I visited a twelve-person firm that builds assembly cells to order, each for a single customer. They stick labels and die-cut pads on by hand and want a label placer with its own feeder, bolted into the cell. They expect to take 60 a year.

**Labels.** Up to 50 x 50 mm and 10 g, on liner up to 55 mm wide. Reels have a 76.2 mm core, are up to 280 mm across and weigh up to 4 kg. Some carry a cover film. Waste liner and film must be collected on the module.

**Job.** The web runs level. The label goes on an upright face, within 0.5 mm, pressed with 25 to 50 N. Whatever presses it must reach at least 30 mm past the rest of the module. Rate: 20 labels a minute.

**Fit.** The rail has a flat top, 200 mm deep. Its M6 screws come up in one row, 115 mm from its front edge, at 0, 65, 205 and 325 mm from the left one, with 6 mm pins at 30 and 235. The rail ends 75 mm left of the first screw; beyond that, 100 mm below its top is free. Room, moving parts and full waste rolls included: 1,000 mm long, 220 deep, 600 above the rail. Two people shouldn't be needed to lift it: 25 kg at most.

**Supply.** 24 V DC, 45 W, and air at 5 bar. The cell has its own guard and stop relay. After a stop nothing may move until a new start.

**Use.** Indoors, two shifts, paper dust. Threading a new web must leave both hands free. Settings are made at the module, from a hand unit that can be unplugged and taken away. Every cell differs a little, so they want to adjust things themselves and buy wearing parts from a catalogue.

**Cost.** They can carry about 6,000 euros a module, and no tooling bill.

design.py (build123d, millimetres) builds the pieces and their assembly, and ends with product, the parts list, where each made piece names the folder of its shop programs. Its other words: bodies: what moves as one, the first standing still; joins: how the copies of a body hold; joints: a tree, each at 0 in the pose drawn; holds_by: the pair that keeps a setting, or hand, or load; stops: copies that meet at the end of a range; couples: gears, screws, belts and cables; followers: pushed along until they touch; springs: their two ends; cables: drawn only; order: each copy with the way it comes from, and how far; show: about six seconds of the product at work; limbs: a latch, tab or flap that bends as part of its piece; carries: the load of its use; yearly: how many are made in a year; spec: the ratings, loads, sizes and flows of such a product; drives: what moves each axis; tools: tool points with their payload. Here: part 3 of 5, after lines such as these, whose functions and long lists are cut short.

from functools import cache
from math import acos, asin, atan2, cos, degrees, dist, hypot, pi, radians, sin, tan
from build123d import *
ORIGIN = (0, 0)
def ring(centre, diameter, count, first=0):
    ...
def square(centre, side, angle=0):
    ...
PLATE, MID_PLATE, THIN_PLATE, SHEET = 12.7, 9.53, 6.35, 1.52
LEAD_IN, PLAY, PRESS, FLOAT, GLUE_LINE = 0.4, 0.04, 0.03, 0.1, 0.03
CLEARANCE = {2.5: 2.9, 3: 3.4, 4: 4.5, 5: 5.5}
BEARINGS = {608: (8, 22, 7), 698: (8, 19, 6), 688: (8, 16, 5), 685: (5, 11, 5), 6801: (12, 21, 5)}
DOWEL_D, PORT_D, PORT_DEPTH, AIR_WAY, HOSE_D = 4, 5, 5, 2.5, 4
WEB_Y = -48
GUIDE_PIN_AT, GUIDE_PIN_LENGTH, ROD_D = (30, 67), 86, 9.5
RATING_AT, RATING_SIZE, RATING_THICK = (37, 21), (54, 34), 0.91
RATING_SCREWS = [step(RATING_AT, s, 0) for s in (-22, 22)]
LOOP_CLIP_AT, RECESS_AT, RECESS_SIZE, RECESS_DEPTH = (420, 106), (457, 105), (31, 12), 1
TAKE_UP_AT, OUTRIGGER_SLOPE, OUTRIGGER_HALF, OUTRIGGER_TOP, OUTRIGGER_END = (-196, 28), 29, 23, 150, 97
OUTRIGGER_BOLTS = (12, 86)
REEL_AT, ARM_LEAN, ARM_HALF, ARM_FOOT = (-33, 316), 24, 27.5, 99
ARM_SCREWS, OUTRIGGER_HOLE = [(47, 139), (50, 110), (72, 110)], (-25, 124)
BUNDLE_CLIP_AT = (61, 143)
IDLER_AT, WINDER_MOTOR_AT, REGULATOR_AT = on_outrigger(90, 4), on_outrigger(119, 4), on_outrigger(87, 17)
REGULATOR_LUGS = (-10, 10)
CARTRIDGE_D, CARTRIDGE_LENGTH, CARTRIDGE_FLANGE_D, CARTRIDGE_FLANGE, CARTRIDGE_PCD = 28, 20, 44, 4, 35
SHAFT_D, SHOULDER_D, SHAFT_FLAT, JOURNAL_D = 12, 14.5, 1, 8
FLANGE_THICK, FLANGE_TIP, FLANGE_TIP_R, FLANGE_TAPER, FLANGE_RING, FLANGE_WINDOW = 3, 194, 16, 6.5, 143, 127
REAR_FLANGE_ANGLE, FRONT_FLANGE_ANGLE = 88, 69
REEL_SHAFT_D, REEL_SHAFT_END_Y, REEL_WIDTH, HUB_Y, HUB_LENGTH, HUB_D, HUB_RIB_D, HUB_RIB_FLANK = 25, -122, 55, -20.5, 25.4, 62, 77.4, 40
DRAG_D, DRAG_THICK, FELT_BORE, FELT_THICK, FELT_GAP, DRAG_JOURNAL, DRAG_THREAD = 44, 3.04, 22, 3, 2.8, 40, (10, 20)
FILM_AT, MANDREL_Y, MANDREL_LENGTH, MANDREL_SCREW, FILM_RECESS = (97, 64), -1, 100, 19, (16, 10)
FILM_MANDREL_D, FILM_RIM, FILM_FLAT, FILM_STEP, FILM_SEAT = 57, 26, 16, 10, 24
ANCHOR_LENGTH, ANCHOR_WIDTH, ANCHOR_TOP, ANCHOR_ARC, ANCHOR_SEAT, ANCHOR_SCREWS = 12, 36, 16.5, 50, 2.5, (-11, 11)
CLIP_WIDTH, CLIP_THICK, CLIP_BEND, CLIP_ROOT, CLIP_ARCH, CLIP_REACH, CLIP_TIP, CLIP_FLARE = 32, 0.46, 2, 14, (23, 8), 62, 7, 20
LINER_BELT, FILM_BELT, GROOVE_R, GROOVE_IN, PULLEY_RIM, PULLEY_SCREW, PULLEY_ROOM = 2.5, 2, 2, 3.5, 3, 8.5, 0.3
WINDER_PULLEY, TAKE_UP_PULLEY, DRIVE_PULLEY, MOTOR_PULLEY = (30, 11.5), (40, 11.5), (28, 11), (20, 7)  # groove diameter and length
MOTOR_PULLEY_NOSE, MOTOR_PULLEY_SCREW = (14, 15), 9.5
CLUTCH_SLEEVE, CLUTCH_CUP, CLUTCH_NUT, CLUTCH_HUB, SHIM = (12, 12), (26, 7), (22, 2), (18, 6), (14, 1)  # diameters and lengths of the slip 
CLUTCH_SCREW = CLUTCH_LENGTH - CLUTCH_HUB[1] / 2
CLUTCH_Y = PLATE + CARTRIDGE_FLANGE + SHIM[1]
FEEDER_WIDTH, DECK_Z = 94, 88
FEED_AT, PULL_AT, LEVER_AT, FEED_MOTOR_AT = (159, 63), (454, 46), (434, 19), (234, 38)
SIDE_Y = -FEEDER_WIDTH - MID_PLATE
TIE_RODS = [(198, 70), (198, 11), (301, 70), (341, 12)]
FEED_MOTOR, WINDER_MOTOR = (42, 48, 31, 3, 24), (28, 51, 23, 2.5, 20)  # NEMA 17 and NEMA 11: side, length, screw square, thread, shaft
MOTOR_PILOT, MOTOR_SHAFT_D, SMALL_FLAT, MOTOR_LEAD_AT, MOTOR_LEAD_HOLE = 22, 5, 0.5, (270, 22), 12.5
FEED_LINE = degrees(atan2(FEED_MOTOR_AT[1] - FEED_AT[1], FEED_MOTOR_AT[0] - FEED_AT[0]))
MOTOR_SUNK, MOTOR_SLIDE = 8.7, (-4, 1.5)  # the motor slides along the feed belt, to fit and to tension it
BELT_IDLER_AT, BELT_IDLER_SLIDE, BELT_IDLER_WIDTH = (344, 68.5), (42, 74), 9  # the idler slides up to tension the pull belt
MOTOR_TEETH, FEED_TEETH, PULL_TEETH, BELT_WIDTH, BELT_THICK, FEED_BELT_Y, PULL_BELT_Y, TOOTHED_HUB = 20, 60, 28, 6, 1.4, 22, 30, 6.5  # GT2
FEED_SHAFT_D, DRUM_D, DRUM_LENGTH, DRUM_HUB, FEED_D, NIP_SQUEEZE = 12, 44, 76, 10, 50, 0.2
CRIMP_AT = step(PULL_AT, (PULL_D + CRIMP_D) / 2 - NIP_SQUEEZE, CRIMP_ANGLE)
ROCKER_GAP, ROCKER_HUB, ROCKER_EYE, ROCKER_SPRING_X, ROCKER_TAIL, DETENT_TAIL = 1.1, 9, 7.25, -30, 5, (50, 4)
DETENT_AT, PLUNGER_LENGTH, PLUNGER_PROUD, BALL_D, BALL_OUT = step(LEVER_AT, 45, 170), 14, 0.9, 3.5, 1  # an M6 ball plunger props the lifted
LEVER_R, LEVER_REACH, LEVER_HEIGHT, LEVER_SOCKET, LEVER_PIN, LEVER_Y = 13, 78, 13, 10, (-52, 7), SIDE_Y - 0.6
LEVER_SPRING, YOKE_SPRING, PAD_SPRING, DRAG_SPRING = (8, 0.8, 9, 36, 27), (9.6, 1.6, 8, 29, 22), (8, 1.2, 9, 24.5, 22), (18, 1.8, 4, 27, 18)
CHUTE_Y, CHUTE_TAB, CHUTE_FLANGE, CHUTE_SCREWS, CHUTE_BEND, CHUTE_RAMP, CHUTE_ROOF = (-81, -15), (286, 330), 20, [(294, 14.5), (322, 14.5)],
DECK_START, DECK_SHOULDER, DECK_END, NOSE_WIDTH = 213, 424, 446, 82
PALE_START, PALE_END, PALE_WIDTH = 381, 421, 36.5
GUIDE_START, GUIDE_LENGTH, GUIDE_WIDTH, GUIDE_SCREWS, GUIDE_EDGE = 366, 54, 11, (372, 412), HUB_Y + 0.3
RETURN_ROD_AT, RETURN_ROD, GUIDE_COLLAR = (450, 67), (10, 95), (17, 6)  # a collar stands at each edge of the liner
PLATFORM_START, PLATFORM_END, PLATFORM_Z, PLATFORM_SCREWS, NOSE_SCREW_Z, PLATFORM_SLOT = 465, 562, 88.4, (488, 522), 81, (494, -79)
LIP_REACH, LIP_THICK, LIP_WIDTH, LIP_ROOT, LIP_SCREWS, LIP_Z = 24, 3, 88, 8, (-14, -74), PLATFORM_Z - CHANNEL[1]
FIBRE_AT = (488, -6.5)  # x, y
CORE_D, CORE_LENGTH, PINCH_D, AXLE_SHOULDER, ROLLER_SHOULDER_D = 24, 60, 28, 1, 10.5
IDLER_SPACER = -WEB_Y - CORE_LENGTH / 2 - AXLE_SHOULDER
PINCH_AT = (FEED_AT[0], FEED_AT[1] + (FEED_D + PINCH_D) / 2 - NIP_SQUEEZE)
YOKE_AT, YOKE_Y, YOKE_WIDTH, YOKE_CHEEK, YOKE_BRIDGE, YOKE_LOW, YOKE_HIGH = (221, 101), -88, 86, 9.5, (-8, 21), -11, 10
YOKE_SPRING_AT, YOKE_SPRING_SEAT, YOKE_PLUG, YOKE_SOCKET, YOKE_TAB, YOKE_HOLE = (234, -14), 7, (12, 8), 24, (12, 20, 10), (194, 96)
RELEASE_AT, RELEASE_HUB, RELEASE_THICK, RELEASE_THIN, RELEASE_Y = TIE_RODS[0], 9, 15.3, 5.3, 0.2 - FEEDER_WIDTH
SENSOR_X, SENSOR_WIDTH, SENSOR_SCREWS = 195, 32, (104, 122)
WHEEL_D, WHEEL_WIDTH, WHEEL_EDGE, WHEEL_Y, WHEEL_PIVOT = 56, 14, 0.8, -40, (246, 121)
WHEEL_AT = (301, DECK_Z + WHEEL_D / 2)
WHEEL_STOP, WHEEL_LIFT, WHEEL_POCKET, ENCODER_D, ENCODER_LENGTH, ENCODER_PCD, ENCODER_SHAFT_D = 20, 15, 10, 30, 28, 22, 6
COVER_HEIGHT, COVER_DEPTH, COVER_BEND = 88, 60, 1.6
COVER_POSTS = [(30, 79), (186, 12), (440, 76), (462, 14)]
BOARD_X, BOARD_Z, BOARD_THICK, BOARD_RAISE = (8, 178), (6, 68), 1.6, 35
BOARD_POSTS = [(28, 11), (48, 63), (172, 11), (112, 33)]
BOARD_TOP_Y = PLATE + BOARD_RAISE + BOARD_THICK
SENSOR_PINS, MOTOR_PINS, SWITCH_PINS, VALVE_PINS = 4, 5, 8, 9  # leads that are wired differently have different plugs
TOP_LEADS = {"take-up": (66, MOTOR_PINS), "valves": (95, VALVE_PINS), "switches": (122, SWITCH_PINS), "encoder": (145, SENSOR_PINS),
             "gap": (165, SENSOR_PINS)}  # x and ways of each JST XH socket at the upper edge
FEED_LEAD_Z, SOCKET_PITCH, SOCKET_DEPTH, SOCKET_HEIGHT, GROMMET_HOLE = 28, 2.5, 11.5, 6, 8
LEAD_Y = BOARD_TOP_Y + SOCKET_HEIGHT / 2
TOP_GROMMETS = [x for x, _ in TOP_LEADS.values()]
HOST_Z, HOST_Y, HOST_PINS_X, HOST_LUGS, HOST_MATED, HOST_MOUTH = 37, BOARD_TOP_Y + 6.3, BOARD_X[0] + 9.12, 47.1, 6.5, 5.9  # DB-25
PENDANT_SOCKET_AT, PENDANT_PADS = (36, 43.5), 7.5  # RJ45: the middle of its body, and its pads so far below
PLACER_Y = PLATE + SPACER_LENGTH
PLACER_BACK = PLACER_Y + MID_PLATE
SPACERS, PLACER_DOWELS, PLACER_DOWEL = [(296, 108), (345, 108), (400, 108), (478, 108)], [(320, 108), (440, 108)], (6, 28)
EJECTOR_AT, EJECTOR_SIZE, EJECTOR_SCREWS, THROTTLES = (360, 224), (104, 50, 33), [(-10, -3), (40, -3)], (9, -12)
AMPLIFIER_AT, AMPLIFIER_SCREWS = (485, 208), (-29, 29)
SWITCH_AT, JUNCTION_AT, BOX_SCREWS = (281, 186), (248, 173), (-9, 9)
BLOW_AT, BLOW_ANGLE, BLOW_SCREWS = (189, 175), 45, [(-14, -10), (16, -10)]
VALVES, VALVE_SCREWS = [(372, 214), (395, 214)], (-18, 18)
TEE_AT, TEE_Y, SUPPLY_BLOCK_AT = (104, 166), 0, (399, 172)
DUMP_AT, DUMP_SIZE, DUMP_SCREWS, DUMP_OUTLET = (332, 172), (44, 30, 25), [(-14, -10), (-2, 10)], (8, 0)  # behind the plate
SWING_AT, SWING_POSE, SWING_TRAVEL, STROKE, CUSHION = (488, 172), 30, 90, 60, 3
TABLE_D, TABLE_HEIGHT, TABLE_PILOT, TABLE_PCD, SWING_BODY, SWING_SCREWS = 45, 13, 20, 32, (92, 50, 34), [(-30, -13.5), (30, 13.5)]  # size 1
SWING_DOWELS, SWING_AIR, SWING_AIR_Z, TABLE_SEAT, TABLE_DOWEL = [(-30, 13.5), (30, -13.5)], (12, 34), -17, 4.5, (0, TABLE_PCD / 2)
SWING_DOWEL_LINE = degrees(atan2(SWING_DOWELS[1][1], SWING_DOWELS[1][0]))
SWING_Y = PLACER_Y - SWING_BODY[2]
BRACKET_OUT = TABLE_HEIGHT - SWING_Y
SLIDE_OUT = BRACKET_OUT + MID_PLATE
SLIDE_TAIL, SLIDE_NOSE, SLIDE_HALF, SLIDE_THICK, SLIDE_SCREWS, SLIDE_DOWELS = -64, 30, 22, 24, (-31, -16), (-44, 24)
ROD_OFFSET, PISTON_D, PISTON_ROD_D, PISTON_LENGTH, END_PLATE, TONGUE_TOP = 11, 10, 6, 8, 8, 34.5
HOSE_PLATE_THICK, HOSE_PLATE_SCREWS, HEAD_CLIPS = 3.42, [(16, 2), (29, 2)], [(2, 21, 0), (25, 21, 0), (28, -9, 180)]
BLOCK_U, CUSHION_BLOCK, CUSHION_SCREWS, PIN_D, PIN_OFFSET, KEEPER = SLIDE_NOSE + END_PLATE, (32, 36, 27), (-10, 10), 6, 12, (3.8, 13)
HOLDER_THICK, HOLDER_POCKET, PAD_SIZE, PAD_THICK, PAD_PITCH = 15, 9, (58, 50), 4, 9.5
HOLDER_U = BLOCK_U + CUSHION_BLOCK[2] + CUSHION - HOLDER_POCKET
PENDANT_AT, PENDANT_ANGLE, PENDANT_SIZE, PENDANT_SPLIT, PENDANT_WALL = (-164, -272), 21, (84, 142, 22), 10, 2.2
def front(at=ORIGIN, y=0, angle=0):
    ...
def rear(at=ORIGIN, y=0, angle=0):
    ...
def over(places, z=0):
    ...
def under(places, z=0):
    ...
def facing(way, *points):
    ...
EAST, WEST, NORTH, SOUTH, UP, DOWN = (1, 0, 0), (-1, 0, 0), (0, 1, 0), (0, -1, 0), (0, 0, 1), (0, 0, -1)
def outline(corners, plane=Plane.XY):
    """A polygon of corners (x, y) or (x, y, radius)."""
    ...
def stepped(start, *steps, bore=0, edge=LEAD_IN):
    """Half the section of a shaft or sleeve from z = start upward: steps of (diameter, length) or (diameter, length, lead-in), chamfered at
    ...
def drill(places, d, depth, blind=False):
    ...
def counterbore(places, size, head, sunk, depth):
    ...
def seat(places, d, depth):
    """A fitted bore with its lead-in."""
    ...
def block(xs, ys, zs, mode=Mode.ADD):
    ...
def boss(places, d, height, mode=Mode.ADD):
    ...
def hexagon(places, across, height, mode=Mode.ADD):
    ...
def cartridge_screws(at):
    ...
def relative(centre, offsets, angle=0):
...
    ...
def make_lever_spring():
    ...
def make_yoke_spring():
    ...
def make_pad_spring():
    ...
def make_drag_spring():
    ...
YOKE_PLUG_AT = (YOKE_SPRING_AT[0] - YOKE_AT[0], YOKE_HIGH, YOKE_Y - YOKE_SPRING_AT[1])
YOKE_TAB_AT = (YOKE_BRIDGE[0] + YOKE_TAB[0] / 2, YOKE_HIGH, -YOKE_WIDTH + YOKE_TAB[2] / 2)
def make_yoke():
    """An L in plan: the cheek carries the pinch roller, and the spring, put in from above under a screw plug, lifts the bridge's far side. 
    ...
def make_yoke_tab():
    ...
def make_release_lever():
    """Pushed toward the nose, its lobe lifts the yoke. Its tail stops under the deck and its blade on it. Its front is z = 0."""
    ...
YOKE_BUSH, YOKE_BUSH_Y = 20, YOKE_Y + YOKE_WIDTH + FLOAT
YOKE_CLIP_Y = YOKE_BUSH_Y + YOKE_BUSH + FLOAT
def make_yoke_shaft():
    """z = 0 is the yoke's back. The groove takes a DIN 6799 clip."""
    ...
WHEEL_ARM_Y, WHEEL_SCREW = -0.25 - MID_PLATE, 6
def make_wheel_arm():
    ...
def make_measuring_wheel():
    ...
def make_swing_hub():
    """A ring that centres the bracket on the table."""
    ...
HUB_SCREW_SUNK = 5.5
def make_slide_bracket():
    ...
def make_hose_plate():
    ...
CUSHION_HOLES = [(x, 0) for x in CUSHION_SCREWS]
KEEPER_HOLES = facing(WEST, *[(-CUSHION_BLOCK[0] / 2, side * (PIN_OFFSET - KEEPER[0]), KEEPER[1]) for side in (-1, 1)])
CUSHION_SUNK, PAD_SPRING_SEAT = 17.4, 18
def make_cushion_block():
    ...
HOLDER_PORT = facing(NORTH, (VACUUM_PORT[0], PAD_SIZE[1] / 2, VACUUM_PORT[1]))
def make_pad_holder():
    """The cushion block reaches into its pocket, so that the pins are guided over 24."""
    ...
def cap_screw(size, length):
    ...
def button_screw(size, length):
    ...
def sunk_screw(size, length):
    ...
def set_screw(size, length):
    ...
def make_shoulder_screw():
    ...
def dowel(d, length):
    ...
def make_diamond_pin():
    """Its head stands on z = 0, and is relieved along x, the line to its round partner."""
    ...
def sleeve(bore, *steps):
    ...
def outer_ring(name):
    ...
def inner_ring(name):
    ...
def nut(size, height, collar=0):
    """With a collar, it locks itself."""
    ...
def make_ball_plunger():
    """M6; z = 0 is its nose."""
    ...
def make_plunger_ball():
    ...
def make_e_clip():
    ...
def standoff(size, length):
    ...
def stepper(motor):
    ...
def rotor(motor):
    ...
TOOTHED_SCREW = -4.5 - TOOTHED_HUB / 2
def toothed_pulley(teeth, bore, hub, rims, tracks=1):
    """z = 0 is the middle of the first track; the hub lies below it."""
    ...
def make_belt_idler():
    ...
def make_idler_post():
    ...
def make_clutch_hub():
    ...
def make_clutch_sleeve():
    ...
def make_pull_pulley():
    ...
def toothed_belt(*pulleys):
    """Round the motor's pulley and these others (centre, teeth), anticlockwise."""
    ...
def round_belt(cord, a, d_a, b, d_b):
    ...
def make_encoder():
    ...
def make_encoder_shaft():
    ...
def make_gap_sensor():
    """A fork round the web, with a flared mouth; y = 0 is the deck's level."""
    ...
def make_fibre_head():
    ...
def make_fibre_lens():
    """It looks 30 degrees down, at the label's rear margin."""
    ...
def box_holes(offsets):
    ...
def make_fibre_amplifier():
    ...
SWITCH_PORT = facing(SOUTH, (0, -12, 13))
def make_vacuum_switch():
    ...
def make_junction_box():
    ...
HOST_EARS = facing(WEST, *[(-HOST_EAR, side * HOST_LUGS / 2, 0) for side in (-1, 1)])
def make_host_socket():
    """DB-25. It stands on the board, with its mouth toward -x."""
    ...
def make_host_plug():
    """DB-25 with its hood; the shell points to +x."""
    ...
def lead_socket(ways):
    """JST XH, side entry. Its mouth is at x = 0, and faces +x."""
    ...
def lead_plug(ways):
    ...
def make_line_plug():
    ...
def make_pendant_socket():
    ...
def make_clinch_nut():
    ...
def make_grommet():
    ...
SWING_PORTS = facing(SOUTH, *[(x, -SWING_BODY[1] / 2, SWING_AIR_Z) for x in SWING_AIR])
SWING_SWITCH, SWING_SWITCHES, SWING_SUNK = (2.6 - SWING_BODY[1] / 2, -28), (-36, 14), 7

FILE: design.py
def switch_groove(place, length):
    """A round groove for 4 mm end switches, along -z of the place and open toward its +y."""
    drill([place], 4, length)
    with Locations(place):
        block((-1.3, 1.3), (0, 5), (-length, 0), Mode.SUBTRACT)


def make_swing_actuator():
    long, wide, thick = SWING_BODY
    with BuildPart() as case:
        block((-long / 2, long / 2), (-wide / 2, wide / 2), (-thick, 0))
        chamfer(case.edges().filter_by(Axis.X), 1.5)
        for y in (-12, 12):
            hexagon(facing(EAST, (long / 2, y, -thick / 2)), 12, 4)
            boss(facing(EAST, (long / 2, y, -thick / 2)), 8, 12)
        drill(over([ORIGIN]), 20.06, thick - 4)
        counterbore(over(SWING_SCREWS), 5, 9.5, SWING_SUNK, thick)
        drill(under(SWING_DOWELS, -thick), DOWEL_D + PLAY / 2, 6)
        drill(SWING_PORTS, PORT_D, PORT_DEPTH)
        switch_groove(Pos(long / 2, *SWING_SWITCH) * Rot(0, 90, 0) * Rot(0, 0, 180), long)
    return case.part


def make_swing_table():
    with BuildPart() as table:
        revolve(stepped(4.1 - SWING_BODY[2], (20, SWING_BODY[2] - 4), (TABLE_D, TABLE_HEIGHT - 0.1)), Axis.Z)
        seat(over([ORIGIN], TABLE_HEIGHT), TABLE_PILOT, TABLE_SEAT)
        drill(over([TABLE_DOWEL], TABLE_HEIGHT), DOWEL_D + PLAY / 2, 6)
        drill(over(TABLE_HOLES, TABLE_HEIGHT), 5, 11)
    return table.part


SLIDE_PORTS = over([(-44, 0)], SLIDE_THICK) + facing(SOUTH, (22, -SLIDE_HALF, SLIDE_THICK / 2))
SLIDE_SWITCH, SLIDE_SWITCHES, PISTON_HOME = (-17, SLIDE_THICK - 2.6), (-62, -4), SLIDE_TAIL + 4
TABLE_TAPS = (over(HOSE_PLATE_SCREWS, TONGUE_TOP), facing(EAST, *[(BLOCK_U, 0, -WEB_Y - SLIDE_OUT - x) for x in CUSHION_SCREWS]))


def rod_ends(u):
    return facing(EAST, *[(u, side * ROD_OFFSET, SLIDE_THICK / 2) for side in (-1, 1)])


def make_slide_body():
    with BuildPart() as case:
        block((SLIDE_TAIL, SLIDE_NOSE), (-SLIDE_HALF, SLIDE_HALF), (0, SLIDE_THICK))
        chamfer(case.edges().filter_by(Axis.X), 1)
        hexagon(facing(WEST, *[(SLIDE_TAIL, side * ROD_OFFSET, SLIDE_THICK / 2) for side in (-1, 1)]), 13, 4)
        boss(facing(WEST, *[(SLIDE_TAIL, side * ROD_OFFSET, SLIDE_THICK / 2) for side in (-1, 1)]), 8, 9)
        boss(rod_ends(PISTON_HOME), PISTON_D + 0.06, STROKE + PISTON_LENGTH, Mode.SUBTRACT)
        boss(rod_ends(PISTON_HOME), PISTON_ROD_D + 0.06, SLIDE_NOSE - PISTON_HOME, Mode.SUBTRACT)
        counterbore(over([(u, 0) for u in SLIDE_SCREWS], SLIDE_THICK), 4, 8, 6, SLIDE_THICK)
        drill(under([(u, 0) for u in SLIDE_DOWELS]), DOWEL_D + PLAY / 2, 6)
        drill(SLIDE_PORTS, PORT_D, PORT_DEPTH)
        switch_groove(Pos(SLIDE_TAIL, *SLIDE_SWITCH) * Rot(90, 0, 0) * Rot(0, -90, 0), SLIDE_NOSE - SLIDE_TAIL)
    return case.part


def make_slide_table():
    with BuildPart() as table:
        block((SLIDE_NOSE + 0.5, BLOCK_U), (-SLIDE_HALF + 2, SLIDE_HALF - 2), (1.5, TONGUE_TOP))
        block((2, BLOCK_U), (-5, 11), (SLIDE_THICK + 0.5, TONGUE_TOP))
        boss(rod_ends(PISTON_HOME), PISTON_ROD_D, BLOCK_U - PISTON_HOME)
        boss(rod_ends(PISTON_HOME), PISTON_D, PISTON_LENGTH)
        drill(TABLE_TAPS[0], 3, 8)
        drill(TABLE_TAPS[1], 4, END_PLATE - 0.5)
    return table.part


def make_end_switch():
    return dowel(4, 22)


BARREL_Z, BARREL_REACH, FITTING_TOP = 8, 13, 13


def make_elbow():
    """M5 to 4 mm hose; the hose leaves toward +x."""
    with BuildPart() as fitting:
        boss(under([ORIGIN]), PORT_D, 4)
        hexagon(over([ORIGIN]), 8, 3)
        boss(over([ORIGIN], 3), 9.6, FITTING_TOP - 3)
        boss(facing(EAST, (0, 0, BARREL_Z)), 8.6, BARREL_REACH)
        drill(under([ORIGIN], -4), AIR_WAY, 4 + BARREL_Z + 1)
        drill(facing(EAST, (BARREL_REACH, 0, BARREL_Z)), AIR_WAY - 0.2, BARREL_REACH)
        drill(facing(EAST, (BARREL_REACH, 0, BARREL_Z)), HOSE_D, 7)
    return fitting.part


def make_straight_fitting():
    with BuildPart() as fitting:
        boss(under([ORIGIN]), PORT_D, 4)
        hexagon(over([ORIGIN]), 9, 5)
        boss(over([ORIGIN], 5), 8.6, FITTING_TOP - 5)
        drill(over([ORIGIN], FITTING_TOP), AIR_WAY, FITTING_TOP + 4)
        drill(over([ORIGIN], FITTING_TOP), HOSE_D, 7)
    return fitting.part


def make_throttle_knob():
    with BuildPart() as knob:
        hexagon(over([ORIGIN]), 7, 2.5)
        boss(over([ORIGIN]), 3, 6)
        boss(over([ORIGIN], 5), 8, 4)
    return knob.part


def make_silencer():
    with BuildPart() as part:
        boss(under([ORIGIN]), PORT_D, 4)
        hexagon(over([ORIGIN]), 9, 4)
        revolve(stepped(4, (8.5, 11), edge=0.8), Axis.Z)
    return part.part


def make_needle_valve():
    with BuildPart() as part:
        boss(under([ORIGIN]), PORT_D, 4)
        revolve(stepped(0, (13, 20)), Axis.Z)
    return part.part


def make_needle_knob():
    with BuildPart() as knob:
        extrude(outline(ring(ORIGIN, 14, 16)), 14, dir=UP)
        boss(over([ORIGIN], 14), 4, 6)
    return knob.part


NEEDLE_PORTS = facing(WEST, *[(-EJECTOR_SIZE[0] / 2, y, 23) for y in THROTTLES])
EJECTOR_PORTS = (facing(EAST, (EJECTOR_SIZE[0] / 2, 10, 22), (EJECTOR_SIZE[0] / 2, -11, 22)) + facing(NORTH, (-36, EJECTOR_SIZE[1] / 2, 16))
                 + facing(SOUTH, (-24, -EJECTOR_SIZE[1] / 2, 16)))


def make_ejector():
    long, high, thick = EJECTOR_SIZE
    with BuildPart() as case:
        block((-long / 2, long / 2), (-high / 2, high / 2), (0, thick))
        chamfer(case.edges().filter_by(Axis.Z), 1.5)
        for x in (-41, -14):
            block((x - 0.5, x + 0.5), (-high, high), (thick - 1, thick), Mode.SUBTRACT)
        block((-10, 8), (8, high / 2 + 41), (12, thick + 1))
        block((-3, 7), (high / 2 + 41, high / 2 + 54), (15, 28))
        block((-12, 14), (-high / 2 + 1, -high / 2 + 4), (thick - 1.5, thick), Mode.SUBTRACT)
        counterbore(over(EJECTOR_SCREWS, thick), 4, 8, 1, thick)
        drill(NEEDLE_PORTS + EJECTOR_PORTS, PORT_D, PORT_DEPTH)
    return case.part


def make_vacuum_filter():
    """The hose leaves toward +x."""
    with BuildPart() as bowl:
        boss(under([ORIGIN]), PORT_D, 4)
        hexagon(over([ORIGIN]), 14, 5)
        revolve(stepped(5, (18, 18), edge=1.5), Axis.Z)
        boss(facing(EAST, (0, 0, 13)), 14, 27)
        drill(facing(EAST, (27, 0, 13)), HOSE_D, 8)
    return bowl.part


BLOW_PORTS = facing(WEST, (-23, 6, 11)) + facing(NORTH, (-12, 15, 11), (3, 15, 11)) + facing(SOUTH, (2, -15, 11)) + facing(EAST, (52, 5, 11))


def make_blow_valve():
    with BuildPart() as case:
        block((-23, 23), (-15, 15), (0, 21))
        block((23, 52), (-4, 14), (1, 19))
        block((30, 33), (-4.8, 14.8), (0.5, 19.8))
        counterbore(over(BLOW_SCREWS, 21), 3, 6.2, 3, 21)
        drill(BLOW_PORTS, PORT_D, PORT_DEPTH)
    return case.part


VALVE_FOOT, VALVE_TOP, VALVE_THICK, VALVE_WAYS = 36, 52, 27, (5.5, 13.5, 21.5)


def make_valve():
    """A 5/3 valve with both coils at one end, and its three push-in ports toward +y."""
    with BuildPart() as case:
        block((-8, 8), (-24, VALVE_FOOT - 3), (0, VALVE_THICK))
        block((-7.5, 7.5), (-VALVE_TOP, -24), (0, VALVE_THICK - 5))
        block((-2, 2), (-42, -32), (0, 1), Mode.SUBTRACT)
        ports = [(0, VALVE_FOOT, z) for z in VALVE_WAYS]
        boss([place * Rot(180, 0, 0) for place in facing(NORTH, *ports)], 7.4, 3)
        drill(facing(NORTH, *ports), HOSE_D, 8)
        drill(over([(0, s) for s in VALVE_SCREWS], VALVE_THICK), CLEARANCE[3], VALVE_THICK)
    return case.part


DUMP_PORTS = facing(WEST, (-DUMP_SIZE[0] / 2, 0, -DUMP_SIZE[2] / 2)) + over([DUMP_OUTLET])
DUMP_LEAD = facing(EAST, (-2, DUMP_SIZE[1] / 2 + 20, -DUMP_SIZE[2] / 2))[0]


def make_dump_valve():
    """Its face z = 0 lies on the placer plate's back."""
    long, high, thick = DUMP_SIZE
    with BuildPart() as case:
        block((-long / 2, long / 2), (-high / 2, high / 2), (-thick, 0))
        chamfer(case.edges().filter_by(Axis.Z), 1.5)
        block((-20, -2), (high / 2, high / 2 + 28), (4 - thick, -4))
        boss(facing(SOUTH, (8, -high / 2, -thick / 2)), 10, 8)
        drill(DUMP_PORTS, 6, 9)
        drill(over(DUMP_SCREWS), CLEARANCE[3], thick)
    return case.part


DISTRIBUTOR_PORTS = facing(WEST, (-13, 0, 13)) + facing(EAST, (13, 0, 13)) + facing(SOUTH, (-4, -8, 13), (4, -8, 13))


def make_distributor():
    with BuildPart() as case:
        block((-13, 13), (-8, 8), (0, 18))
        chamfer(case.edges().filter_by(Axis.Z), 2)
        drill(DISTRIBUTOR_PORTS[:1], 6, 7)
        drill(DISTRIBUTOR_PORTS[1:], HOSE_D, 4)
        drill(box_holes(BOX_SCREWS), 3, 8)
    return case.part


REGULATOR_PORTS, REGULATOR_SPINDLE = facing(WEST, (-20, 17, -15)) + facing(EAST, (20, 17, -15)), facing(NORTH, (0, 54, -15))


def make_regulator():
    with BuildPart() as case:
        block((-20, 20), (7, 38), (-30, 0))
        chamfer(case.edges().filter_by(Axis.Y), 4)
        block((-16, 16), (-7, 8), (-3, 0))
        for y, d, high in ((38, 30, 5), (43, 35, 4), (47, 29, 7)):
            boss(facing(NORTH, (0, y, -15)), d, high)
        drill(over([(s, 0) for s in REGULATOR_LUGS]), CLEARANCE[4], 3)
        drill(REGULATOR_PORTS, PORT_D, PORT_DEPTH)
        drill(REGULATOR_SPINDLE, 6, 12)
    return case.part


def make_regulator_knob():
    with BuildPart() as knob:
        extrude(outline(ring(ORIGIN, 26, 18)), 20, dir=UP)
        chamfer(knob.edges().group_by(Axis.Z)[-1], 1.5)
        boss(under([ORIGIN]), 6, 10)
    return knob.part


UNION_PORTS = facing(WEST, (-14, 0, 0)) + facing(EAST, (14, -5, 0), (14, 5, 0))


def make_y_union():
    with BuildPart() as union:
        boss(facing(EAST, (-14, 0, 0)), 12, 16)
        boss(facing(EAST, (-2, 5, 0), (-2, -5, 0)), 11, 16)
        drill(UNION_PORTS[:2], 6, 9)
        drill(UNION_PORTS[2:], HOSE_D, 9)
    return union.part


CLIP_EYE, CLIP_FOOT = (7.5, 4.7), 2.6


def make_hose_clip():
    with BuildPart() as clip:
        block((-4, 4), (-4, 4), (0, CLIP_FOOT))
        extrude(outline([(3.5, 0), (11.5, 0), (11.5, 9, 3), (3.5, 9, 3)], Plane.YZ), 6, both=True)
        drill(facing(EAST, (6, *CLIP_EYE)), HOSE_D + 0.6, 12)
        drill(over([ORIGIN], CLIP_FOOT), CLEARANCE[3], CLIP_FOOT)
    return clip.part


BUNDLE_EYE, BUNDLE_D = (20, -0.5), 21


def make_bundle_clip():
    with BuildPart() as clip:
        block((-4.5, 4.5), (-5, 10), (0, 1.6))
        boss(facing(EAST, (-4.5, *BUNDLE_EYE)), BUNDLE_D + 3, 9)
        drill(facing(EAST, (4.5, *BUNDLE_EYE)), BUNDLE_D, 9)
        drill(over([ORIGIN], 1.6), CLEARANCE[3], 1.6)
    return clip.part


# Where the pieces lie
def fronts(places, y=0):
    return [front(at, y) for at in places]


def backs(places, y=PLATE):
    return [rear(at, y) for at in places]


def on(place, places):
    return [place * each for each in places]


def radial(radius, length, z):
    """A set screw of that length, with its tip on a flat at that radius."""
    return facing(NORTH, (0, radius + length, z))[0]


def aimed(port, way):
    """A fitting in that port, turned so that its barrel points the given way."""
    plane = Plane(port)
    return Plane(origin=plane.origin, x_dir=Vector(way) - plane.z_dir * plane.z_dir.dot(Vector(way)), z_dir=plane.z_dir).location


CARTRIDGES = [front(REEL_AT, 2 * PLATE), front(FILM_AT, PLATE), front(TAKE_UP_AT, PLATE)]
CARTRIDGE_BEARINGS = [place * Pos(0, 0, z) for place in CARTRIDGES for z in (-CARTRIDGE_FLANGE, CARTRIDGE_LENGTH - BEARINGS[6801][2])]
REEL_TURN = REAR_FLANGE_ANGLE - 90
HUB_TURN = REEL_TURN + 45 - RIB_ANGLE
HUBS = [front(REEL_AT, HUB_Y - k * HUB_LENGTH, HUB_TURN) for k in (0, 1)]
COLLAR = front(REEL_AT, HUB_Y - REEL_WIDTH - FLANGE_THICK, FRONT_FLANGE_ANGLE)
FLANGES = [place * Rot(180, 0, 0) * Pos(0, 0, FLANGE_THICK) for place in (front(REEL_AT, HUB_Y, REEL_TURN), COLLAR)]
FELT = CARTRIDGES[0] * Pos(0, 0, -CARTRIDGE_FLANGE) * Rot(0, 180, 0)
DRAG = front(REEL_AT, 2 * PLATE + CARTRIDGE_FLANGE + FELT_GAP, HUB_TURN) * Rot(0, 180, 0)
DRAG_WASHER = DRAG * Pos(0, 0, DRAG_THICK + DRAG_SPRING[4])
FILM, LINER = front(FILM_AT, MANDREL_Y), front(TAKE_UP_AT, MANDREL_Y)
WINDER_SHAFTS = [front(at, WINDER_SHOULDER_Y, -90) for at in (FILM_AT, TAKE_UP_AT)]
WINDER_CLUTCHES = [front(FILM_AT, BELTS_Y, -90), front(TAKE_UP_AT, CLUTCH_Y, -90) * Rot(0, 180, 0)]
WINDER_PULLEYS = [place * Pos(0, 0, PULLEY_ROOM) for place in WINDER_CLUTCHES]
FILM_BELT_Y, LINER_BELT_Y = BELTS_Y - PULLEY_ROOM - GROOVE_IN, CLUTCH_Y + PULLEY_ROOM + GROOVE_IN
ANCHOR = FILM * Pos(0, 0, MANDREL_LENGTH)
WINDER_DRIVE = front(WINDER_MOTOR_AT, 0, OUTRIGGER_SLOPE) * Rot(0, 180, 0) * Rot(0, 0, -90)
WINDER_DRIVE_PULLEY = WINDER_DRIVE * Pos(0, 0, LINER_BELT_Y + GROOVE_IN) * Rot(0, 180, 0)
FEED_DRIVE = rear(FEED_MOTOR_AT, MOTOR_SUNK, FEED_LINE)
TWIN_PULLEY = FEED_DRIVE * Pos(0, 0, FEED_BELT_Y - MOTOR_SUNK)
FEED_PULLEY, DRIVE = front(FEED_AT, FEED_BELT_Y), front(FEED_AT, FILM_BELT_Y + GROOVE_IN)
PULL_CLUTCH = front(PULL_AT, PULL_CLUTCH_Y) * Rot(0, 180, 0)

BELT_IDLER = rear(BELT_IDLER_AT, PULL_BELT_Y - BELT_IDLER_WIDTH / 2)
GUIDE_COLLARS = [front(RETURN_ROD_AT, y, -90) for y in (GUIDE_EDGE + GUIDE_COLLAR[1], 2 * WEB_Y - GUIDE_EDGE)]
PLUNGERS, RELEASE = [front(DETENT_AT, -PLUNGER_PROUD), front(WHEEL_CATCH_AT)], front(RELEASE_AT, RELEASE_Y)
ROCKERS = [front(LEVER_AT, -ROCKER_IN), front(LEVER_AT, ROCKER_GAP - FEEDER_WIDTH)]
LEVER = front(LEVER_AT, LEVER_Y)
YOKE = front(YOKE_AT, YOKE_Y)
AXLES = [rear(PINCH_AT, YOKE_Y + YOKE_CHEEK), front(IDLER_AT, -IDLER_SPACER)]
ROLLERS = [place * Pos(0, 0, AXLE_SHOULDER) for place in AXLES]
ROLLER_BEARINGS = [place * Pos(0, 0, z) for place in ROLLERS for z in (0, CORE_LENGTH - BEARINGS[688][2])]
FEED_BEARINGS = [rear(FEED_AT, -FLOAT), front(FEED_AT, FLOAT - FEEDER_WIDTH)]
PULL_BEARINGS = [rear(PULL_AT, -FLOAT), front(PULL_AT, FLOAT - FEEDER_WIDTH)]
CRIMP_BEARINGS = [rear(CRIMP_AT, -ROCKER_IN - FLOAT), front(CRIMP_AT, ROCKER_IN + FLOAT - FEEDER_WIDTH)]
ENCODER, WHEEL = front(WHEEL_AT, WHEEL_ARM_Y), front(WHEEL_AT, WHEEL_Y)
DECK, PLATFORM = Pos(0, 0, DECK_Z), Pos(0, 0, PLATFORM_Z)
GROMMETS = facing(UP, *[(x, LEAD_Y, COVER_HEIGHT - 1.5) for x in TOP_GROMMETS])
HOST_PLUG = rear((BOARD_X[0] - HOST_MATED, HOST_Z), HOST_Y)
LEAD_SOCKETS = {name: rear((x, BOARD_Z[1]), BOARD_TOP_Y, 90) for name, (x, _) in TOP_LEADS.items()} | {"feed": rear((BOARD_X[1], FEED_LEAD_Z), BOARD_TOP_Y)}
SENSOR_SOCKETS, MOTOR_SOCKETS = ([LEAD_SOCKETS[name] for name in names] for names in (("encoder", "gap"), ("take-up", "feed")))
EJECTOR, BLOW_VALVE, SWITCH = front(EJECTOR_AT, PLACER_Y), front(BLOW_AT, PLACER_Y, BLOW_ANGLE), front(SWITCH_AT, PLACER_Y)
REGULATOR, SWING, DUMP = front(REGULATOR_AT, PLATE, OUTRIGGER_SLOPE), front(SWING_AT, SWING_Y), front(DUMP_AT, PLACER_BACK)
HEAD = front(SWING_AT, 0, -SWING_POSE)
SLIDE = HEAD * Pos(0, 0, SLIDE_OUT)
HOSE_PLATE = SLIDE * Pos(0, 0, TONGUE_TOP)
CLIPS = [front(LOOP_CLIP_AT, 0, -60)] + [HOSE_PLATE * Pos(u, w, HOSE_PLATE_THICK) * Rot(0, 0, turn) for u, w, turn in HEAD_CLIPS]
BLOCK, HOLDER, PAD = (HEAD * Pos(u, 0, -WEB_Y) * Rot(0, 90, 0) for u in (BLOCK_U, HOLDER_U, HOLDER_U + HOLDER_THICK))
ALONG, ACROSS, FORE, BACK = Plane(HEAD).x_dir, Plane(HEAD).y_dir, SOUTH, NORTH
THROTTLE_SEATS = [aimed(SLIDE * SLIDE_PORTS[0], -ALONG - ACROSS), aimed(SLIDE * SLIDE_PORTS[1], FORE), *[aimed(SWING * port, BACK) for port in SWING_PORTS],
                  aimed(EJECTOR * EJECTOR_PORTS[2], WEST), aimed(BLOW_VALVE * BLOW_PORTS[1], FORE)]
ELBOWS = [aimed(HOLDER * HOLDER_PORT[0], -ALONG), aimed(SWITCH * SWITCH_PORT[0], EAST), aimed(BLOW_VALVE * BLOW_PORTS[0], (-1, 0, 1)),
          aimed(EJECTOR * EJECTOR_PORTS[3], EAST)]
NON_RETURN = aimed(BLOW_VALVE * BLOW_PORTS[3], EAST)
BRASS_ELBOWS = [aimed(REGULATOR * REGULATOR_PORTS[0], BACK), aimed(REGULATOR * REGULATOR_PORTS[1], UP)]
UNION, JUNCTION, DISTRIBUTOR, AMPLIFIER = front(TEE_AT, TEE_Y), front(JUNCTION_AT, PLACER_Y), front(SUPPLY_BLOCK_AT, PLACER_Y), front(AMPLIFIER_AT, PLACER_Y)
FILTER = aimed(EJECTOR * EJECTOR_PORTS[1], DOWN)
END_SWITCHES = on(SWING, facing(EAST, *[(x, *SWING_SWITCH) for x in SWING_SWITCHES])) + on(SLIDE, facing(EAST, *[(u, *SLIDE_SWITCH) for u in SLIDE_SWITCHES]))
PENDANT = Pos(*PENDANT_AT) * Rot(0, 0, PENDANT_ANGLE)
LINE_PLUG, PENDANT_PLUG = Pos(-108, 62, 0) * Rot(0, 0, 15), Pos(-389, -22, 0) * Rot(0, 0, 8)

if __name__ == "__main__":
    assembly = Compound(children=[
        front() * make_main_plate(),  # Main plate-1
        front() * make_outrigger(),  # Outrigger-1
        *[place * cap_screw(5, 65) for place in facing(UP, *[(x, PLATE / 2, OUTRIGGER_TOP) for x in OUTRIGGER_BOLTS])],  # Outrigger bolt
        front(y=PLATE) * make_reel_arm(),  # Reel arm-1
        *[place * cap_screw(5, 20) for place in backs(ARM_SCREWS, 2 * PLATE)],  # Arm screw
        front() * make_rating_plate(),  # Rating plate-1
        *[place * button_screw(3, 6) for place in fronts(RATING_SCREWS, -RATING_THICK)],  # Rating screw
        front(GUIDE_PIN_AT) * make_guide_pin(),  # Guide pin-1
        rear(GUIDE_PIN_AT, PLATE) * cap_screw(5, 20),  # Guide pin screw-1

        *[place * shape for shape in [make_cartridge()] for place in CARTRIDGES],  # Cartridge
        *[place * seat_at * sunk_screw(3, 12) for place in CARTRIDGES for seat_at in under(cartridge_screws(ORIGIN), -CARTRIDGE_FLANGE)],  # Cartridge screw
        *[place * outer_ring(6801) for place in CARTRIDGE_BEARINGS],  # Cartridge bearing
        *[place * inner_ring(6801) for place in CARTRIDGE_BEARINGS],  # Cartridge race
        *[place * Pos(0, 0, BEARINGS[6801][2] - CARTRIDGE_FLANGE) * shape for shape in [make_cartridge_spacer()] for place in CARTRIDGES],  # Cartridge spacer
        front(REEL_AT, REEL_SHOULDER_Y, HUB_TURN) * make_reel_shaft(),  # Reel shaft-1
        *[place * shape for shape in [make_reel_hub()] for place in HUBS],  # Reel hub
        *[place * radial(REEL_SHAFT_D / 2 - SHAFT_FLAT, 8, HUB_LENGTH / 2) * set_screw(5, 8) for place in HUBS],  # Hub set screw
        *[place * shape for shape in [make_reel_flange()] for place in FLANGES],  # Reel flange
        *[place * hole * button_screw(3, 10) for place in FLANGES for hole in over(FLANGE_HOLES)],  # Flange screw
        COLLAR * make_reel_collar(),  # Reel collar-1
        COLLAR * COLLAR_SCREW_SEAT * cap_screw(5, 25),  # Collar screw-1
        DRAG * make_drag_plate(),  # Drag plate-1
        FELT * make_drag_felt(),  # Drag felt-1
        DRAG * Pos(0, 0, DRAG_THICK) * make_drag_spring(),  # Drag spring-1
        DRAG_WASHER * sleeve(10.5, (20, 2)),  # Drag washer-1
        DRAG_WASHER * Pos(0, 0, 2) * nut(DRAG_THREAD[0], 8.4, 3),  # Drag nut-1

        *[place * shape for shape in [make_winder_shaft()] for place in WINDER_SHAFTS],  # Winder shaft
        FILM * make_film_mandrel(),  # Film mandrel-1
        LINER * make_liner_mandrel(),  # Liner mandrel-1
        *[place * Rot(0, 0, -90) * radial(SHOULDER_D / 2 - SHAFT_FLAT, 12, MANDREL_SCREW) * set_screw(5, 12) for place in (FILM, LINER)],  # Mandrel set screw
        LINER * Pos(0, 0, MANDREL_LENGTH) * make_clasp(),  # Clasp-1
        ANCHOR * Plane(origin=(0, FILM_STEP, 0), x_dir=DOWN, z_dir=NORTH).location * make_film_clip(),  # Film clip-1
        ANCHOR * make_clip_anchor(),  # Clip anchor-1
        *[ANCHOR * facing(NORTH, (x, FILM_STEP + CLIP_THICK + ANCHOR_SEAT, -ANCHOR_LENGTH / 2))[0] * button_screw(3, 8) for x in ANCHOR_SCREWS],  # Anchor screw
        *[rear(at, CLUTCH_Y - SHIM[1]) * sleeve(JOURNAL_D, SHIM) for at in (FILM_AT, TAKE_UP_AT)],  # Clutch shim
        *[place * shape for shape in [make_clutch_hub()] for place in WINDER_CLUTCHES],  # Winder clutch
        *[place * shape for shape in [make_clutch_sleeve()] for place in WINDER_CLUTCHES],  # Clutch sleeve
        *[place * radial(JOURNAL_D / 2 - SMALL_FLAT, 5, CLUTCH_SCREW) * set_screw(3, 5) for place in (*WINDER_CLUTCHES, PULL_CLUTCH)],  # Clutch set screw
        WINDER_PULLEYS[0] * make_winder_pulley(),  # Winder pulley-1
        WINDER_PULLEYS[1] * make_take_up_pulley(),  # Take-up pulley-1
        *[place * radial(CLUTCH_SLEEVE[0] / 2 - SMALL_FLAT, 10, PULLEY_SCREW) * set_screw(3, 10) for place in WINDER_PULLEYS],  # Winder set screw
        WINDER_DRIVE * stepper(WINDER_MOTOR),  # Take-up motor-1
        WINDER_DRIVE * rotor(WINDER_MOTOR),  # Take-up rotor-1
        *[place * cap_screw(2.5, 16) for place in backs(square(WINDER_MOTOR_AT, WINDER_MOTOR[2], OUTRIGGER_SLOPE))],  # Take-up motor screw
        WINDER_DRIVE_PULLEY * make_motor_pulley(),  # Motor pulley-1
        WINDER_DRIVE_PULLEY * radial(MOTOR_SHAFT_D / 2 - SMALL_FLAT, 4, MOTOR_PULLEY_SCREW) * set_screw(3, 4),  # Motor set screw-1
        front(y=LINER_BELT_Y) * round_belt(LINER_BELT, TAKE_UP_AT, TAKE_UP_PULLEY[0], WINDER_MOTOR_AT, MOTOR_PULLEY[0]),  # Take-up belt-1
        front(y=FILM_BELT_Y) * round_belt(FILM_BELT, FILM_AT, WINDER_PULLEY[0], FEED_AT, DRIVE_PULLEY[0]),  # Film belt-1

        FEED_DRIVE * stepper(FEED_MOTOR),  # Feed motor-1
        FEED_DRIVE * rotor(FEED_MOTOR),  # Feed rotor-1
        *[place * cap_screw(3, 8) for place in backs(square(FEED_MOTOR_AT, FEED_MOTOR[2], FEED_LINE))],  # Feed motor screw
        TWIN_PULLEY * toothed_pulley(MOTOR_TEETH, MOTOR_SHAFT_D, 16, 16, tracks=2),  # Twin pulley-1
        TWIN_PULLEY * radial(MOTOR_SHAFT_D / 2 - SMALL_FLAT, 5, TOOTHED_SCREW) * set_screw(4, 5),  # Twin set screw-1
        FEED_PULLEY * toothed_pulley(FEED_TEETH, JOURNAL_D, 25, 43),  # Feed pulley-1
        PULL_CLUTCH * make_pull_pulley(),  # Pull pulley-1
        PULL_CLUTCH * make_clutch_hub(),  # Pull clutch-1
        FEED_PULLEY * radial(JOURNAL_D / 2 - SMALL_FLAT, 5, TOOTHED_SCREW) * set_screw(4, 5),  # Pulley set screw-1
        DRIVE * make_drive_pulley(),  # Drive pulley-1
        DRIVE * radial(JOURNAL_D / 2 - SMALL_FLAT, 8, PULLEY_SCREW) * set_screw(3, 8),  # Drive set screw-1
        front(y=FEED_BELT_Y) * toothed_belt((FEED_AT, FEED_TEETH)),  # Feed belt-1
        front(y=PULL_BELT_Y) * toothed_belt((PULL_AT, PULL_TEETH), (BELT_IDLER_AT, MOTOR_TEETH)),  # Pull belt-1
        rear(BELT_IDLER_AT, PLATE) * make_idler_post(),  # Idler post-1
        BELT_IDLER * Pos(0, 0, 0.25) * make_belt_idler(),  # Belt idler-1
        BELT_IDLER * sleeve(5, (7.5, BELT_IDLER_WIDTH)),  # Idler race-1
        BELT_IDLER * Pos(0, 0, BELT_IDLER_WIDTH) * button_screw(5, 35),  # Belt idler screw-1
        front(BELT_IDLER_AT, MOTOR_SUNK, 90) * nut(5, 4.7),  # Belt idler nut-1
        front(FEED_AT) * make_feed_shaft(),  # Feed shaft-1
        front(FEED_AT, DRUM_Y) * make_feed_drum(),  # Feed drum-1
        front(FEED_AT, DRUM_Y) * radial(FEED_SHAFT_D / 2 - SHAFT_FLAT, 8, DRUM_HUB / 2) * set_screw(4, 8),  # Drum set screw-1
        front(FEED_AT, DRUM_Y - DRUM_HUB) * make_feed_tyre(),  # Feed tyre-1
        *[place * outer_ring(608) for place in FEED_BEARINGS],  # Feed bearing
        *[place * inner_ring(608) for place in FEED_BEARINGS],  # Feed race
        front(PULL_AT) * make_pull_roller(),  # Pull roller-1
        front(PULL_AT, -NIP_START) * make_pull_tyre(),  # Pull tyre-1
        *[place * outer_ring(698) for place in PULL_BEARINGS],  # Pull bearing
        *[place * inner_ring(698) for place in PULL_BEARINGS],  # Pull race
        front(CRIMP_AT) * make_crimp_roller(),  # Crimp roller-1
        *[place * outer_ring(685) for place in CRIMP_BEARINGS],  # Crimp bearing
        *[place * inner_ring(685) for place in CRIMP_BEARINGS],  # Crimp race
        ROCKERS[0] * make_rear_rocker(),  # Rear rocker-1
        ROCKERS[1] * make_front_rocker(),  # Front rocker-1
        *[place * radial(JOURNAL_D / 2 - SMALL_FLAT, 5, -MID_PLATE / 2) * set_screw(4, 5) for place in ROCKERS],  # Rocker set screw
        front(LEVER_AT) * make_lever_shaft(),  # Lever shaft-1
        *[place * sleeve(JOURNAL_D, (15, 1), (10, 9)) for place in (rear(LEVER_AT, -1), front(LEVER_AT, 1 - FEEDER_WIDTH))],  # Lever bush
        LEVER * make_lever(),  # Lever-1
        LEVER * radial(JOURNAL_D / 2 - SMALL_FLAT, 8, LEVER_SOCKET / 2) * set_screw(4, 8),  # Lever set screw-1
        LEVER * Pos(*LEVER_PIN, -8.5) * dowel(DOWEL_D, 16),  # Lever pin-1
        *[place * shape for shape in [make_ball_plunger()] for place in PLUNGERS],  # Ball plunger
        *[place * shape for shape in [make_plunger_ball()] for place in PLUNGERS],  # Plunger ball
        Pos(LEVER_SPRING_AT[0], ROCKER_SCREWS_Y[1], LEVER_SPRING_AT[1]) * make_lever_spring(),  # Lever spring-1
        front(y=-FEEDER_WIDTH) * make_spring_block(),  # Spring block-1
        *[place * sunk_screw(3, 16) for place in fronts(BLOCK_HOLES, SIDE_Y)],  # Block screw
        front(y=SIDE_Y) * make_side_plate(),  # Side plate-1
        *[place * shape for shape in [make_tie_rod()] for place in fronts(TIE_RODS)],  # Tie rod
        *[place * sunk_screw(4, 16) for place in fronts(TIE_RODS, SIDE_Y)],  # Side screw
        make_chute_floor(),  # Chute floor-1
        make_chute_roof(),  # Chute roof-1
        *[place * button_screw(3, 10) for place in fronts(CHUTE_SCREWS, -2 * SHEET)],  # Chute screw
        *[place * cap_screw(4, 20) for place in backs(TIE_RODS + DECK_HOLES + PLATFORM_HOLES + SENSOR_HOLES)],  # Frame screw

        DECK * make_deck(),  # Deck-1
        *[place * dowel(DOWEL_D, 12) for place in backs(DOWEL_HOLES, -7) + fronts(DOWEL_HOLES, 7 - FEEDER_WIDTH)],  # Deck dowel
        *[DECK * Pos((PALE_START + PALE_END) / 2, GUIDE_EDGE - k * (PALE_WIDTH + 0.3), -SHEET) * shape for shape in [make_pale_plate()] for k in (0.5, 1.5)],  # Pale plate
        DECK * make_web_guide(),  # Web guide-1
        *[DECK * place * cap_screw(3, 12) for place in over(GUIDE_HOLES, THIN_PLATE)],  # Guide screw
        DECK * make_peel_blade(),  # Peel blade-1
        *[DECK * place * sunk_screw(3, 10) for place in over(BLADE_HOLES)],  # Blade screw
        rear(RETURN_ROD_AT, 2 * WEB_Y - GUIDE_EDGE - GUIDE_COLLAR[1]) * dowel(*RETURN_ROD),  # Return rod-1
        *[place * shape for shape in [make_guide_collar()] for place in GUIDE_COLLARS],  # Guide collar
        *[place * radial(RETURN_ROD[0] / 2, 3, GUIDE_COLLAR[1] / 2) * set_screw(3, 3) for place in GUIDE_COLLARS],  # Guide set screw
        PLATFORM * make_platform(),  # Platform-1
        *[place * dowel(DOWEL_D, 12) for place in backs(PLATFORM_DOWEL_HOLES, -7)],  # Platform dowel
        front(y=-NOSE_WIDTH - THIN_PLATE) * make_nose_rail(),  # Nose rail-1
        *[place * button_screw(4, 14) for place in fronts(RAIL_HOLES, -NOSE_WIDTH - THIN_PLATE)],  # Rail screw
        Pos(PLATFORM_END, 0, LIP_Z) * make_end_lip(),  # End lip-1
        *[place * cap_screw(4, 16) for place in facing(EAST, *[(PLATFORM_END + LIP_ROOT, y, NOSE_SCREW_Z) for y in LIP_SCREWS])],  # Lip screw
        PLATFORM * Pos(*FIBRE_AT) * make_fibre_head(),  # Fibre head-1
        PLATFORM * Pos(*FIBRE_AT) * make_fibre_lens(),  # Fibre lens-1
        *[PLATFORM * place * cap_screw(3, 16) for place in over(FIBRE_HOLES, 8)],  # Fibre screw
        front((SENSOR_X, DECK_Z)) * make_gap_sensor(),  # Gap sensor-1

        YOKE * make_yoke(),  # Yoke-1
        YOKE * facing(NORTH, YOKE_TAB_AT)[0] * Rot(0, 0, 90) * make_yoke_tab(),  # Yoke tab-1
        YOKE * facing(NORTH, YOKE_TAB_AT)[0] * Pos(0, 0, YOKE_TAB[1]) * cap_screw(3, 25),  # Tab screw-1
        front(YOKE_AT, YOKE_Y + YOKE_WIDTH) * make_yoke_shaft(),  # Yoke shaft-1
        rear(YOKE_AT, YOKE_BUSH_Y) * sleeve(JOURNAL_D, (12, YOKE_BUSH)),  # Yoke bush-1
        rear(YOKE_AT, YOKE_CLIP_Y, -90) * make_e_clip(),  # Yoke clip-1
        Pos(*YOKE_SPRING_AT, DECK_Z - YOKE_SPRING_SEAT) * make_yoke_spring(),  # Yoke spring-1
        YOKE * facing(NORTH, YOKE_PLUG_AT)[0] * set_screw(*YOKE_PLUG),  # Spring plug-1
        RELEASE * make_release_lever(),  # Release lever-1
        *[place * shape for shape in [make_roller_axle()] for place in AXLES],  # Roller axle
        *[place * shape for shape in [make_roller_core()] for place in ROLLERS],  # Roller core
        ROLLERS[0] * make_pinch_tyre(),  # Pinch tyre-1
        *[place * outer_ring(688) for place in ROLLER_BEARINGS],  # Roller bearing
        *[place * inner_ring(688) for place in ROLLER_BEARINGS],  # Roller race
        *[place * Pos(0, 0, BEARINGS[688][2]) * shape for shape in [make_roller_spacer()] for place in ROLLERS],  # Roller spacer
        *[place * Pos(0, 0, CORE_LENGTH) * button_screw(5, 8) for place in ROLLERS],  # Roller screw
        front(PINCH_AT, YOKE_Y) * button_screw(5, 16),  # Pinch axle screw-1
        front(IDLER_AT) * make_idler_spacer(),  # Idler spacer-1
        rear(IDLER_AT, PLATE) * button_screw(5, 35),  # Idler axle screw-1
        front(WHEEL_PIVOT, WHEEL_ARM_Y) * make_wheel_arm(),  # Wheel arm-1
        front(WHEEL_PIVOT, -10) * make_shoulder_screw(),  # Pivot screw-1
        front(WHEEL_STOP_AT, 12) * dowel(DOWEL_D, 16),  # Wheel stop-1
        ENCODER * make_encoder(),  # Encoder-1
        ENCODER * make_encoder_shaft(),  # Encoder shaft-1
        *[ENCODER * place * sunk_screw(3, 14) for place in under(ENCODER_HOLES, -MID_PLATE)],  # Encoder screw
        WHEEL * make_measuring_wheel(),  # Measuring wheel-1
        WHEEL * radial(ENCODER_SHAFT_D / 2 - SMALL_FLAT, 10, WHEEL_SCREW) * set_screw(4, 10),  # Wheel set screw-1

        *[place * standoff(3, BOARD_RAISE) for place in backs(BOARD_POSTS)],  # Board post
        rear(y=PLATE + BOARD_RAISE) * make_controller_board(),  # Controller board-1
        *[place * button_screw(3, 8) for place in backs(BOARD_POSTS, BOARD_TOP_Y)],  # Board screw
        rear((BOARD_X[0], HOST_Z), BOARD_TOP_Y) * make_host_socket(),  # Host socket-1
        rear(PENDANT_SOCKET_AT, BOARD_TOP_Y) * make_pendant_socket(),  # Pendant socket-1
        *[place * lead_socket(SENSOR_PINS) for place in SENSOR_SOCKETS],  # Lead socket
        *[place * lead_plug(SENSOR_PINS) for place in SENSOR_SOCKETS],  # Lead plug
        *[place * lead_socket(MOTOR_PINS) for place in MOTOR_SOCKETS],  # Motor socket
        *[place * lead_plug(MOTOR_PINS) for place in MOTOR_SOCKETS],  # Motor plug
        LEAD_SOCKETS["switches"] * lead_socket(SWITCH_PINS),  # Trunk socket-1
        LEAD_SOCKETS["switches"] * lead_plug(SWITCH_PINS),  # Trunk plug-1
        LEAD_SOCKETS["valves"] * lead_socket(VALVE_PINS),  # Valve socket-1
        LEAD_SOCKETS["valves"] * lead_plug(VALVE_PINS),  # Valve plug-1
        *[place * standoff(4, COVER_DEPTH) for place in backs(COVER_POSTS)],  # Cover post
        front(y=COVER_Y) * make_rear_cover(),  # Rear cover-1
        *[place * button_screw(4, 8) for place in backs(COVER_POSTS, COVER_Y + SHEET)],  # Cover screw
        *[place * make_clinch_nut() for place in under(LEAD_SCREWS, COVER_HEIGHT - SHEET)],  # Clinch nut
        Pos(0, 0, COVER_HEIGHT) * make_lead_plate(),  # Lead plate-1
        *[place * button_screw(3, 5) for place in over(LEAD_SCREWS, COVER_HEIGHT + SHEET)],  # Lead plate screw
        *[place * make_grommet() for place in GROMMETS],  # Grommet
        HOST_PLUG * make_host_plug(),  # Host plug-1
        *[HOST_PLUG * place * cap_screw(3, 16) for place in HOST_EARS],  # Plug screw
        LINE_PLUG * make_line_plug(),  # Line plug-1

        *[place * shape for shape in [make_placer_spacer()] for place in backs(SPACERS)],  # Placer spacer

        front(y=PLACER_Y) * make_placer_plate(),  # Placer plate-1
        *[place * cap_screw(5, 30) for place in backs(SPACERS, PLACER_BACK)],  # Placer screw
        *[place * dowel(*PLACER_DOWEL) for place in backs(PLACER_DOWELS, PLATE - 8)],  # Placer dowel
        EJECTOR * make_ejector(),  # Ejector-1
        *[EJECTOR * place * button_screw(4, 40) for place in over(EJECTOR_SCREWS, EJECTOR_SIZE[2] - 1)],  # Ejector screw
        *[EJECTOR * place * shape for shape in [make_needle_valve()] for place in NEEDLE_PORTS],  # Needle valve
        *[EJECTOR * place * Pos(0, 0, 20) * shape for shape in [make_needle_knob()] for place in NEEDLE_PORTS],  # Needle knob
        FILTER * make_vacuum_filter(),  # Vacuum filter-1
        SWITCH * make_vacuum_switch(),  # Vacuum switch-1
        JUNCTION * make_junction_box(),  # Junction box-1
        DISTRIBUTOR * make_distributor(),  # Air distributor-1
        AMPLIFIER * make_fibre_amplifier(),  # Fibre amplifier-1
        *[place * button_screw(3, 16) for place in backs(BOX_HOLES, PLACER_BACK)],  # Box screw
        BLOW_VALVE * make_blow_valve(),  # Blow valve-1
        *[BLOW_VALVE * place * cap_screw(3, 25) for place in over(BLOW_SCREWS, 18)],  # Blow valve screw
        *[BLOW_VALVE * BLOW_PORTS[k] * shape for shape in [make_silencer()] for k in (2, 4)],  # Silencer
        *[place * shape for shape in [make_valve()] for place in backs(VALVES, PLACER_BACK)],  # Valve
        *[place * cap_screw(3, 35) for place in backs(VALVE_HOLES, PLACER_BACK + VALVE_THICK)],  # Valve screw
        DUMP * make_dump_valve(),  # Dump valve-1
        *[DUMP * place * cap_screw(3, 30) for place in under(DUMP_SCREWS, -DUMP_SIZE[2])],  # Dump valve screw
        REGULATOR * make_regulator(),  # Regulator-1
        REGULATOR * REGULATOR_SPINDLE[0] * make_regulator_knob(),  # Regulator knob-1
        *[place * button_screw(4, 10) for place in backs(REGULATOR_HOLES, PLATE + 3)],  # Regulator screw
        *[place * shape for shape in [make_elbow()] for place in THROTTLE_SEATS],  # Throttle
        *[place * Pos(0, 0, FITTING_TOP) * shape for shape in [make_throttle_knob()] for place in THROTTLE_SEATS],  # Throttle knob
        *[place * shape for shape in [make_elbow()] for place in ELBOWS],  # Elbow
        NON_RETURN * make_elbow(),  # Non-return elbow-1
        *[place * shape for shape in [make_elbow()] for place in BRASS_ELBOWS],  # Brass elbow
        EJECTOR * EJECTOR_PORTS[0] * make_straight_fitting(),  # Brass fitting-1
        UNION * make_y_union(),  # Y union-1
        front(BUNDLE_CLIP_AT) * make_bundle_clip(),  # Bundle clip-1
        front(BUNDLE_CLIP_AT, -1.6) * button_screw(3, 6),  # Bundle screw-1
        *[place * shape for shape in [make_hose_clip()] for place in CLIPS],  # Hose clip
        CLIPS[0] * Pos(0, 0, CLIP_FOOT) * button_screw(3, 8),  # Loop screw-1
        *[place * Pos(0, 0, CLIP_FOOT) * button_screw(3, 6) for place in CLIPS[1:]],  # Clip screw

        SWING * make_swing_actuator(),  # Swing actuator-1
        SWING * Rot(0, 0, -SWING_POSE) * make_swing_table(),  # Swing table-1
        *[SWING * place * cap_screw(5, 35) for place in over(SWING_SCREWS, -SWING_SUNK)],  # Swing screw
        *[place * dowel(DOWEL_D, 12) for place in backs(relative(SWING_AT, SWING_DOWELS[:1]), PLACER_Y - 5)],  # Swing dowel
        SWING * Pos(*SWING_DOWELS[1], -SWING_BODY[2]) * Rot(0, 0, SWING_DOWEL_LINE) * make_diamond_pin(),  # Diamond pin-1
        HEAD * Pos(0, 0, BRACKET_OUT - TABLE_SEAT) * make_swing_hub(),  # Swing hub-1
        SLIDE * make_slide_bracket(),  # Slide bracket-1
        *[SLIDE * place * cap_screw(5, 12) for place in over(TABLE_HOLES, -HUB_SCREW_SUNK)],  # Hub screw
        *[SLIDE * place * dowel(DOWEL_D, 12) for place in over([TABLE_DOWEL], -MID_PLATE - 5) + over([(SLIDE_DOWELS[0], 0)], -7)],  # Head dowel
        SLIDE * Pos(SLIDE_DOWELS[1], 0) * make_diamond_pin(),  # Diamond pin-2
        SLIDE * make_slide_body(),  # Slide body-1
        SLIDE * make_slide_table(),  # Slide table-1
        *[SLIDE * Pos(u, 0, SLIDE_THICK - 6) * cap_screw(4, 25) for u in SLIDE_SCREWS],  # Slide screw
        *[place * make_end_switch() for place in END_SWITCHES],  # End switch
        HOSE_PLATE * make_hose_plate(),  # Hose plate-1
        *[HOSE_PLATE * place * button_screw(3, 8) for place in over(HOSE_PLATE_SCREWS, HOSE_PLATE_THICK)],  # Hose plate screw
        BLOCK * make_cushion_block(),  # Cushion block-1
        *[BLOCK * place * cap_screw(4, 16) for place in over(CUSHION_HOLES, CUSHION_BLOCK[2] - CUSHION_SUNK)],  # Cushion screw
        *[BLOCK * place * Pos(0, 0, -31) * dowel(3, 30) for place in KEEPER_HOLES],  # Keeper pin
        BLOCK * Pos(0, 0, CUSHION_BLOCK[2] - PAD_SPRING_SEAT) * make_pad_spring(),  # Pad spring-1
        HOLDER * make_pad_holder(),  # Pad holder-1
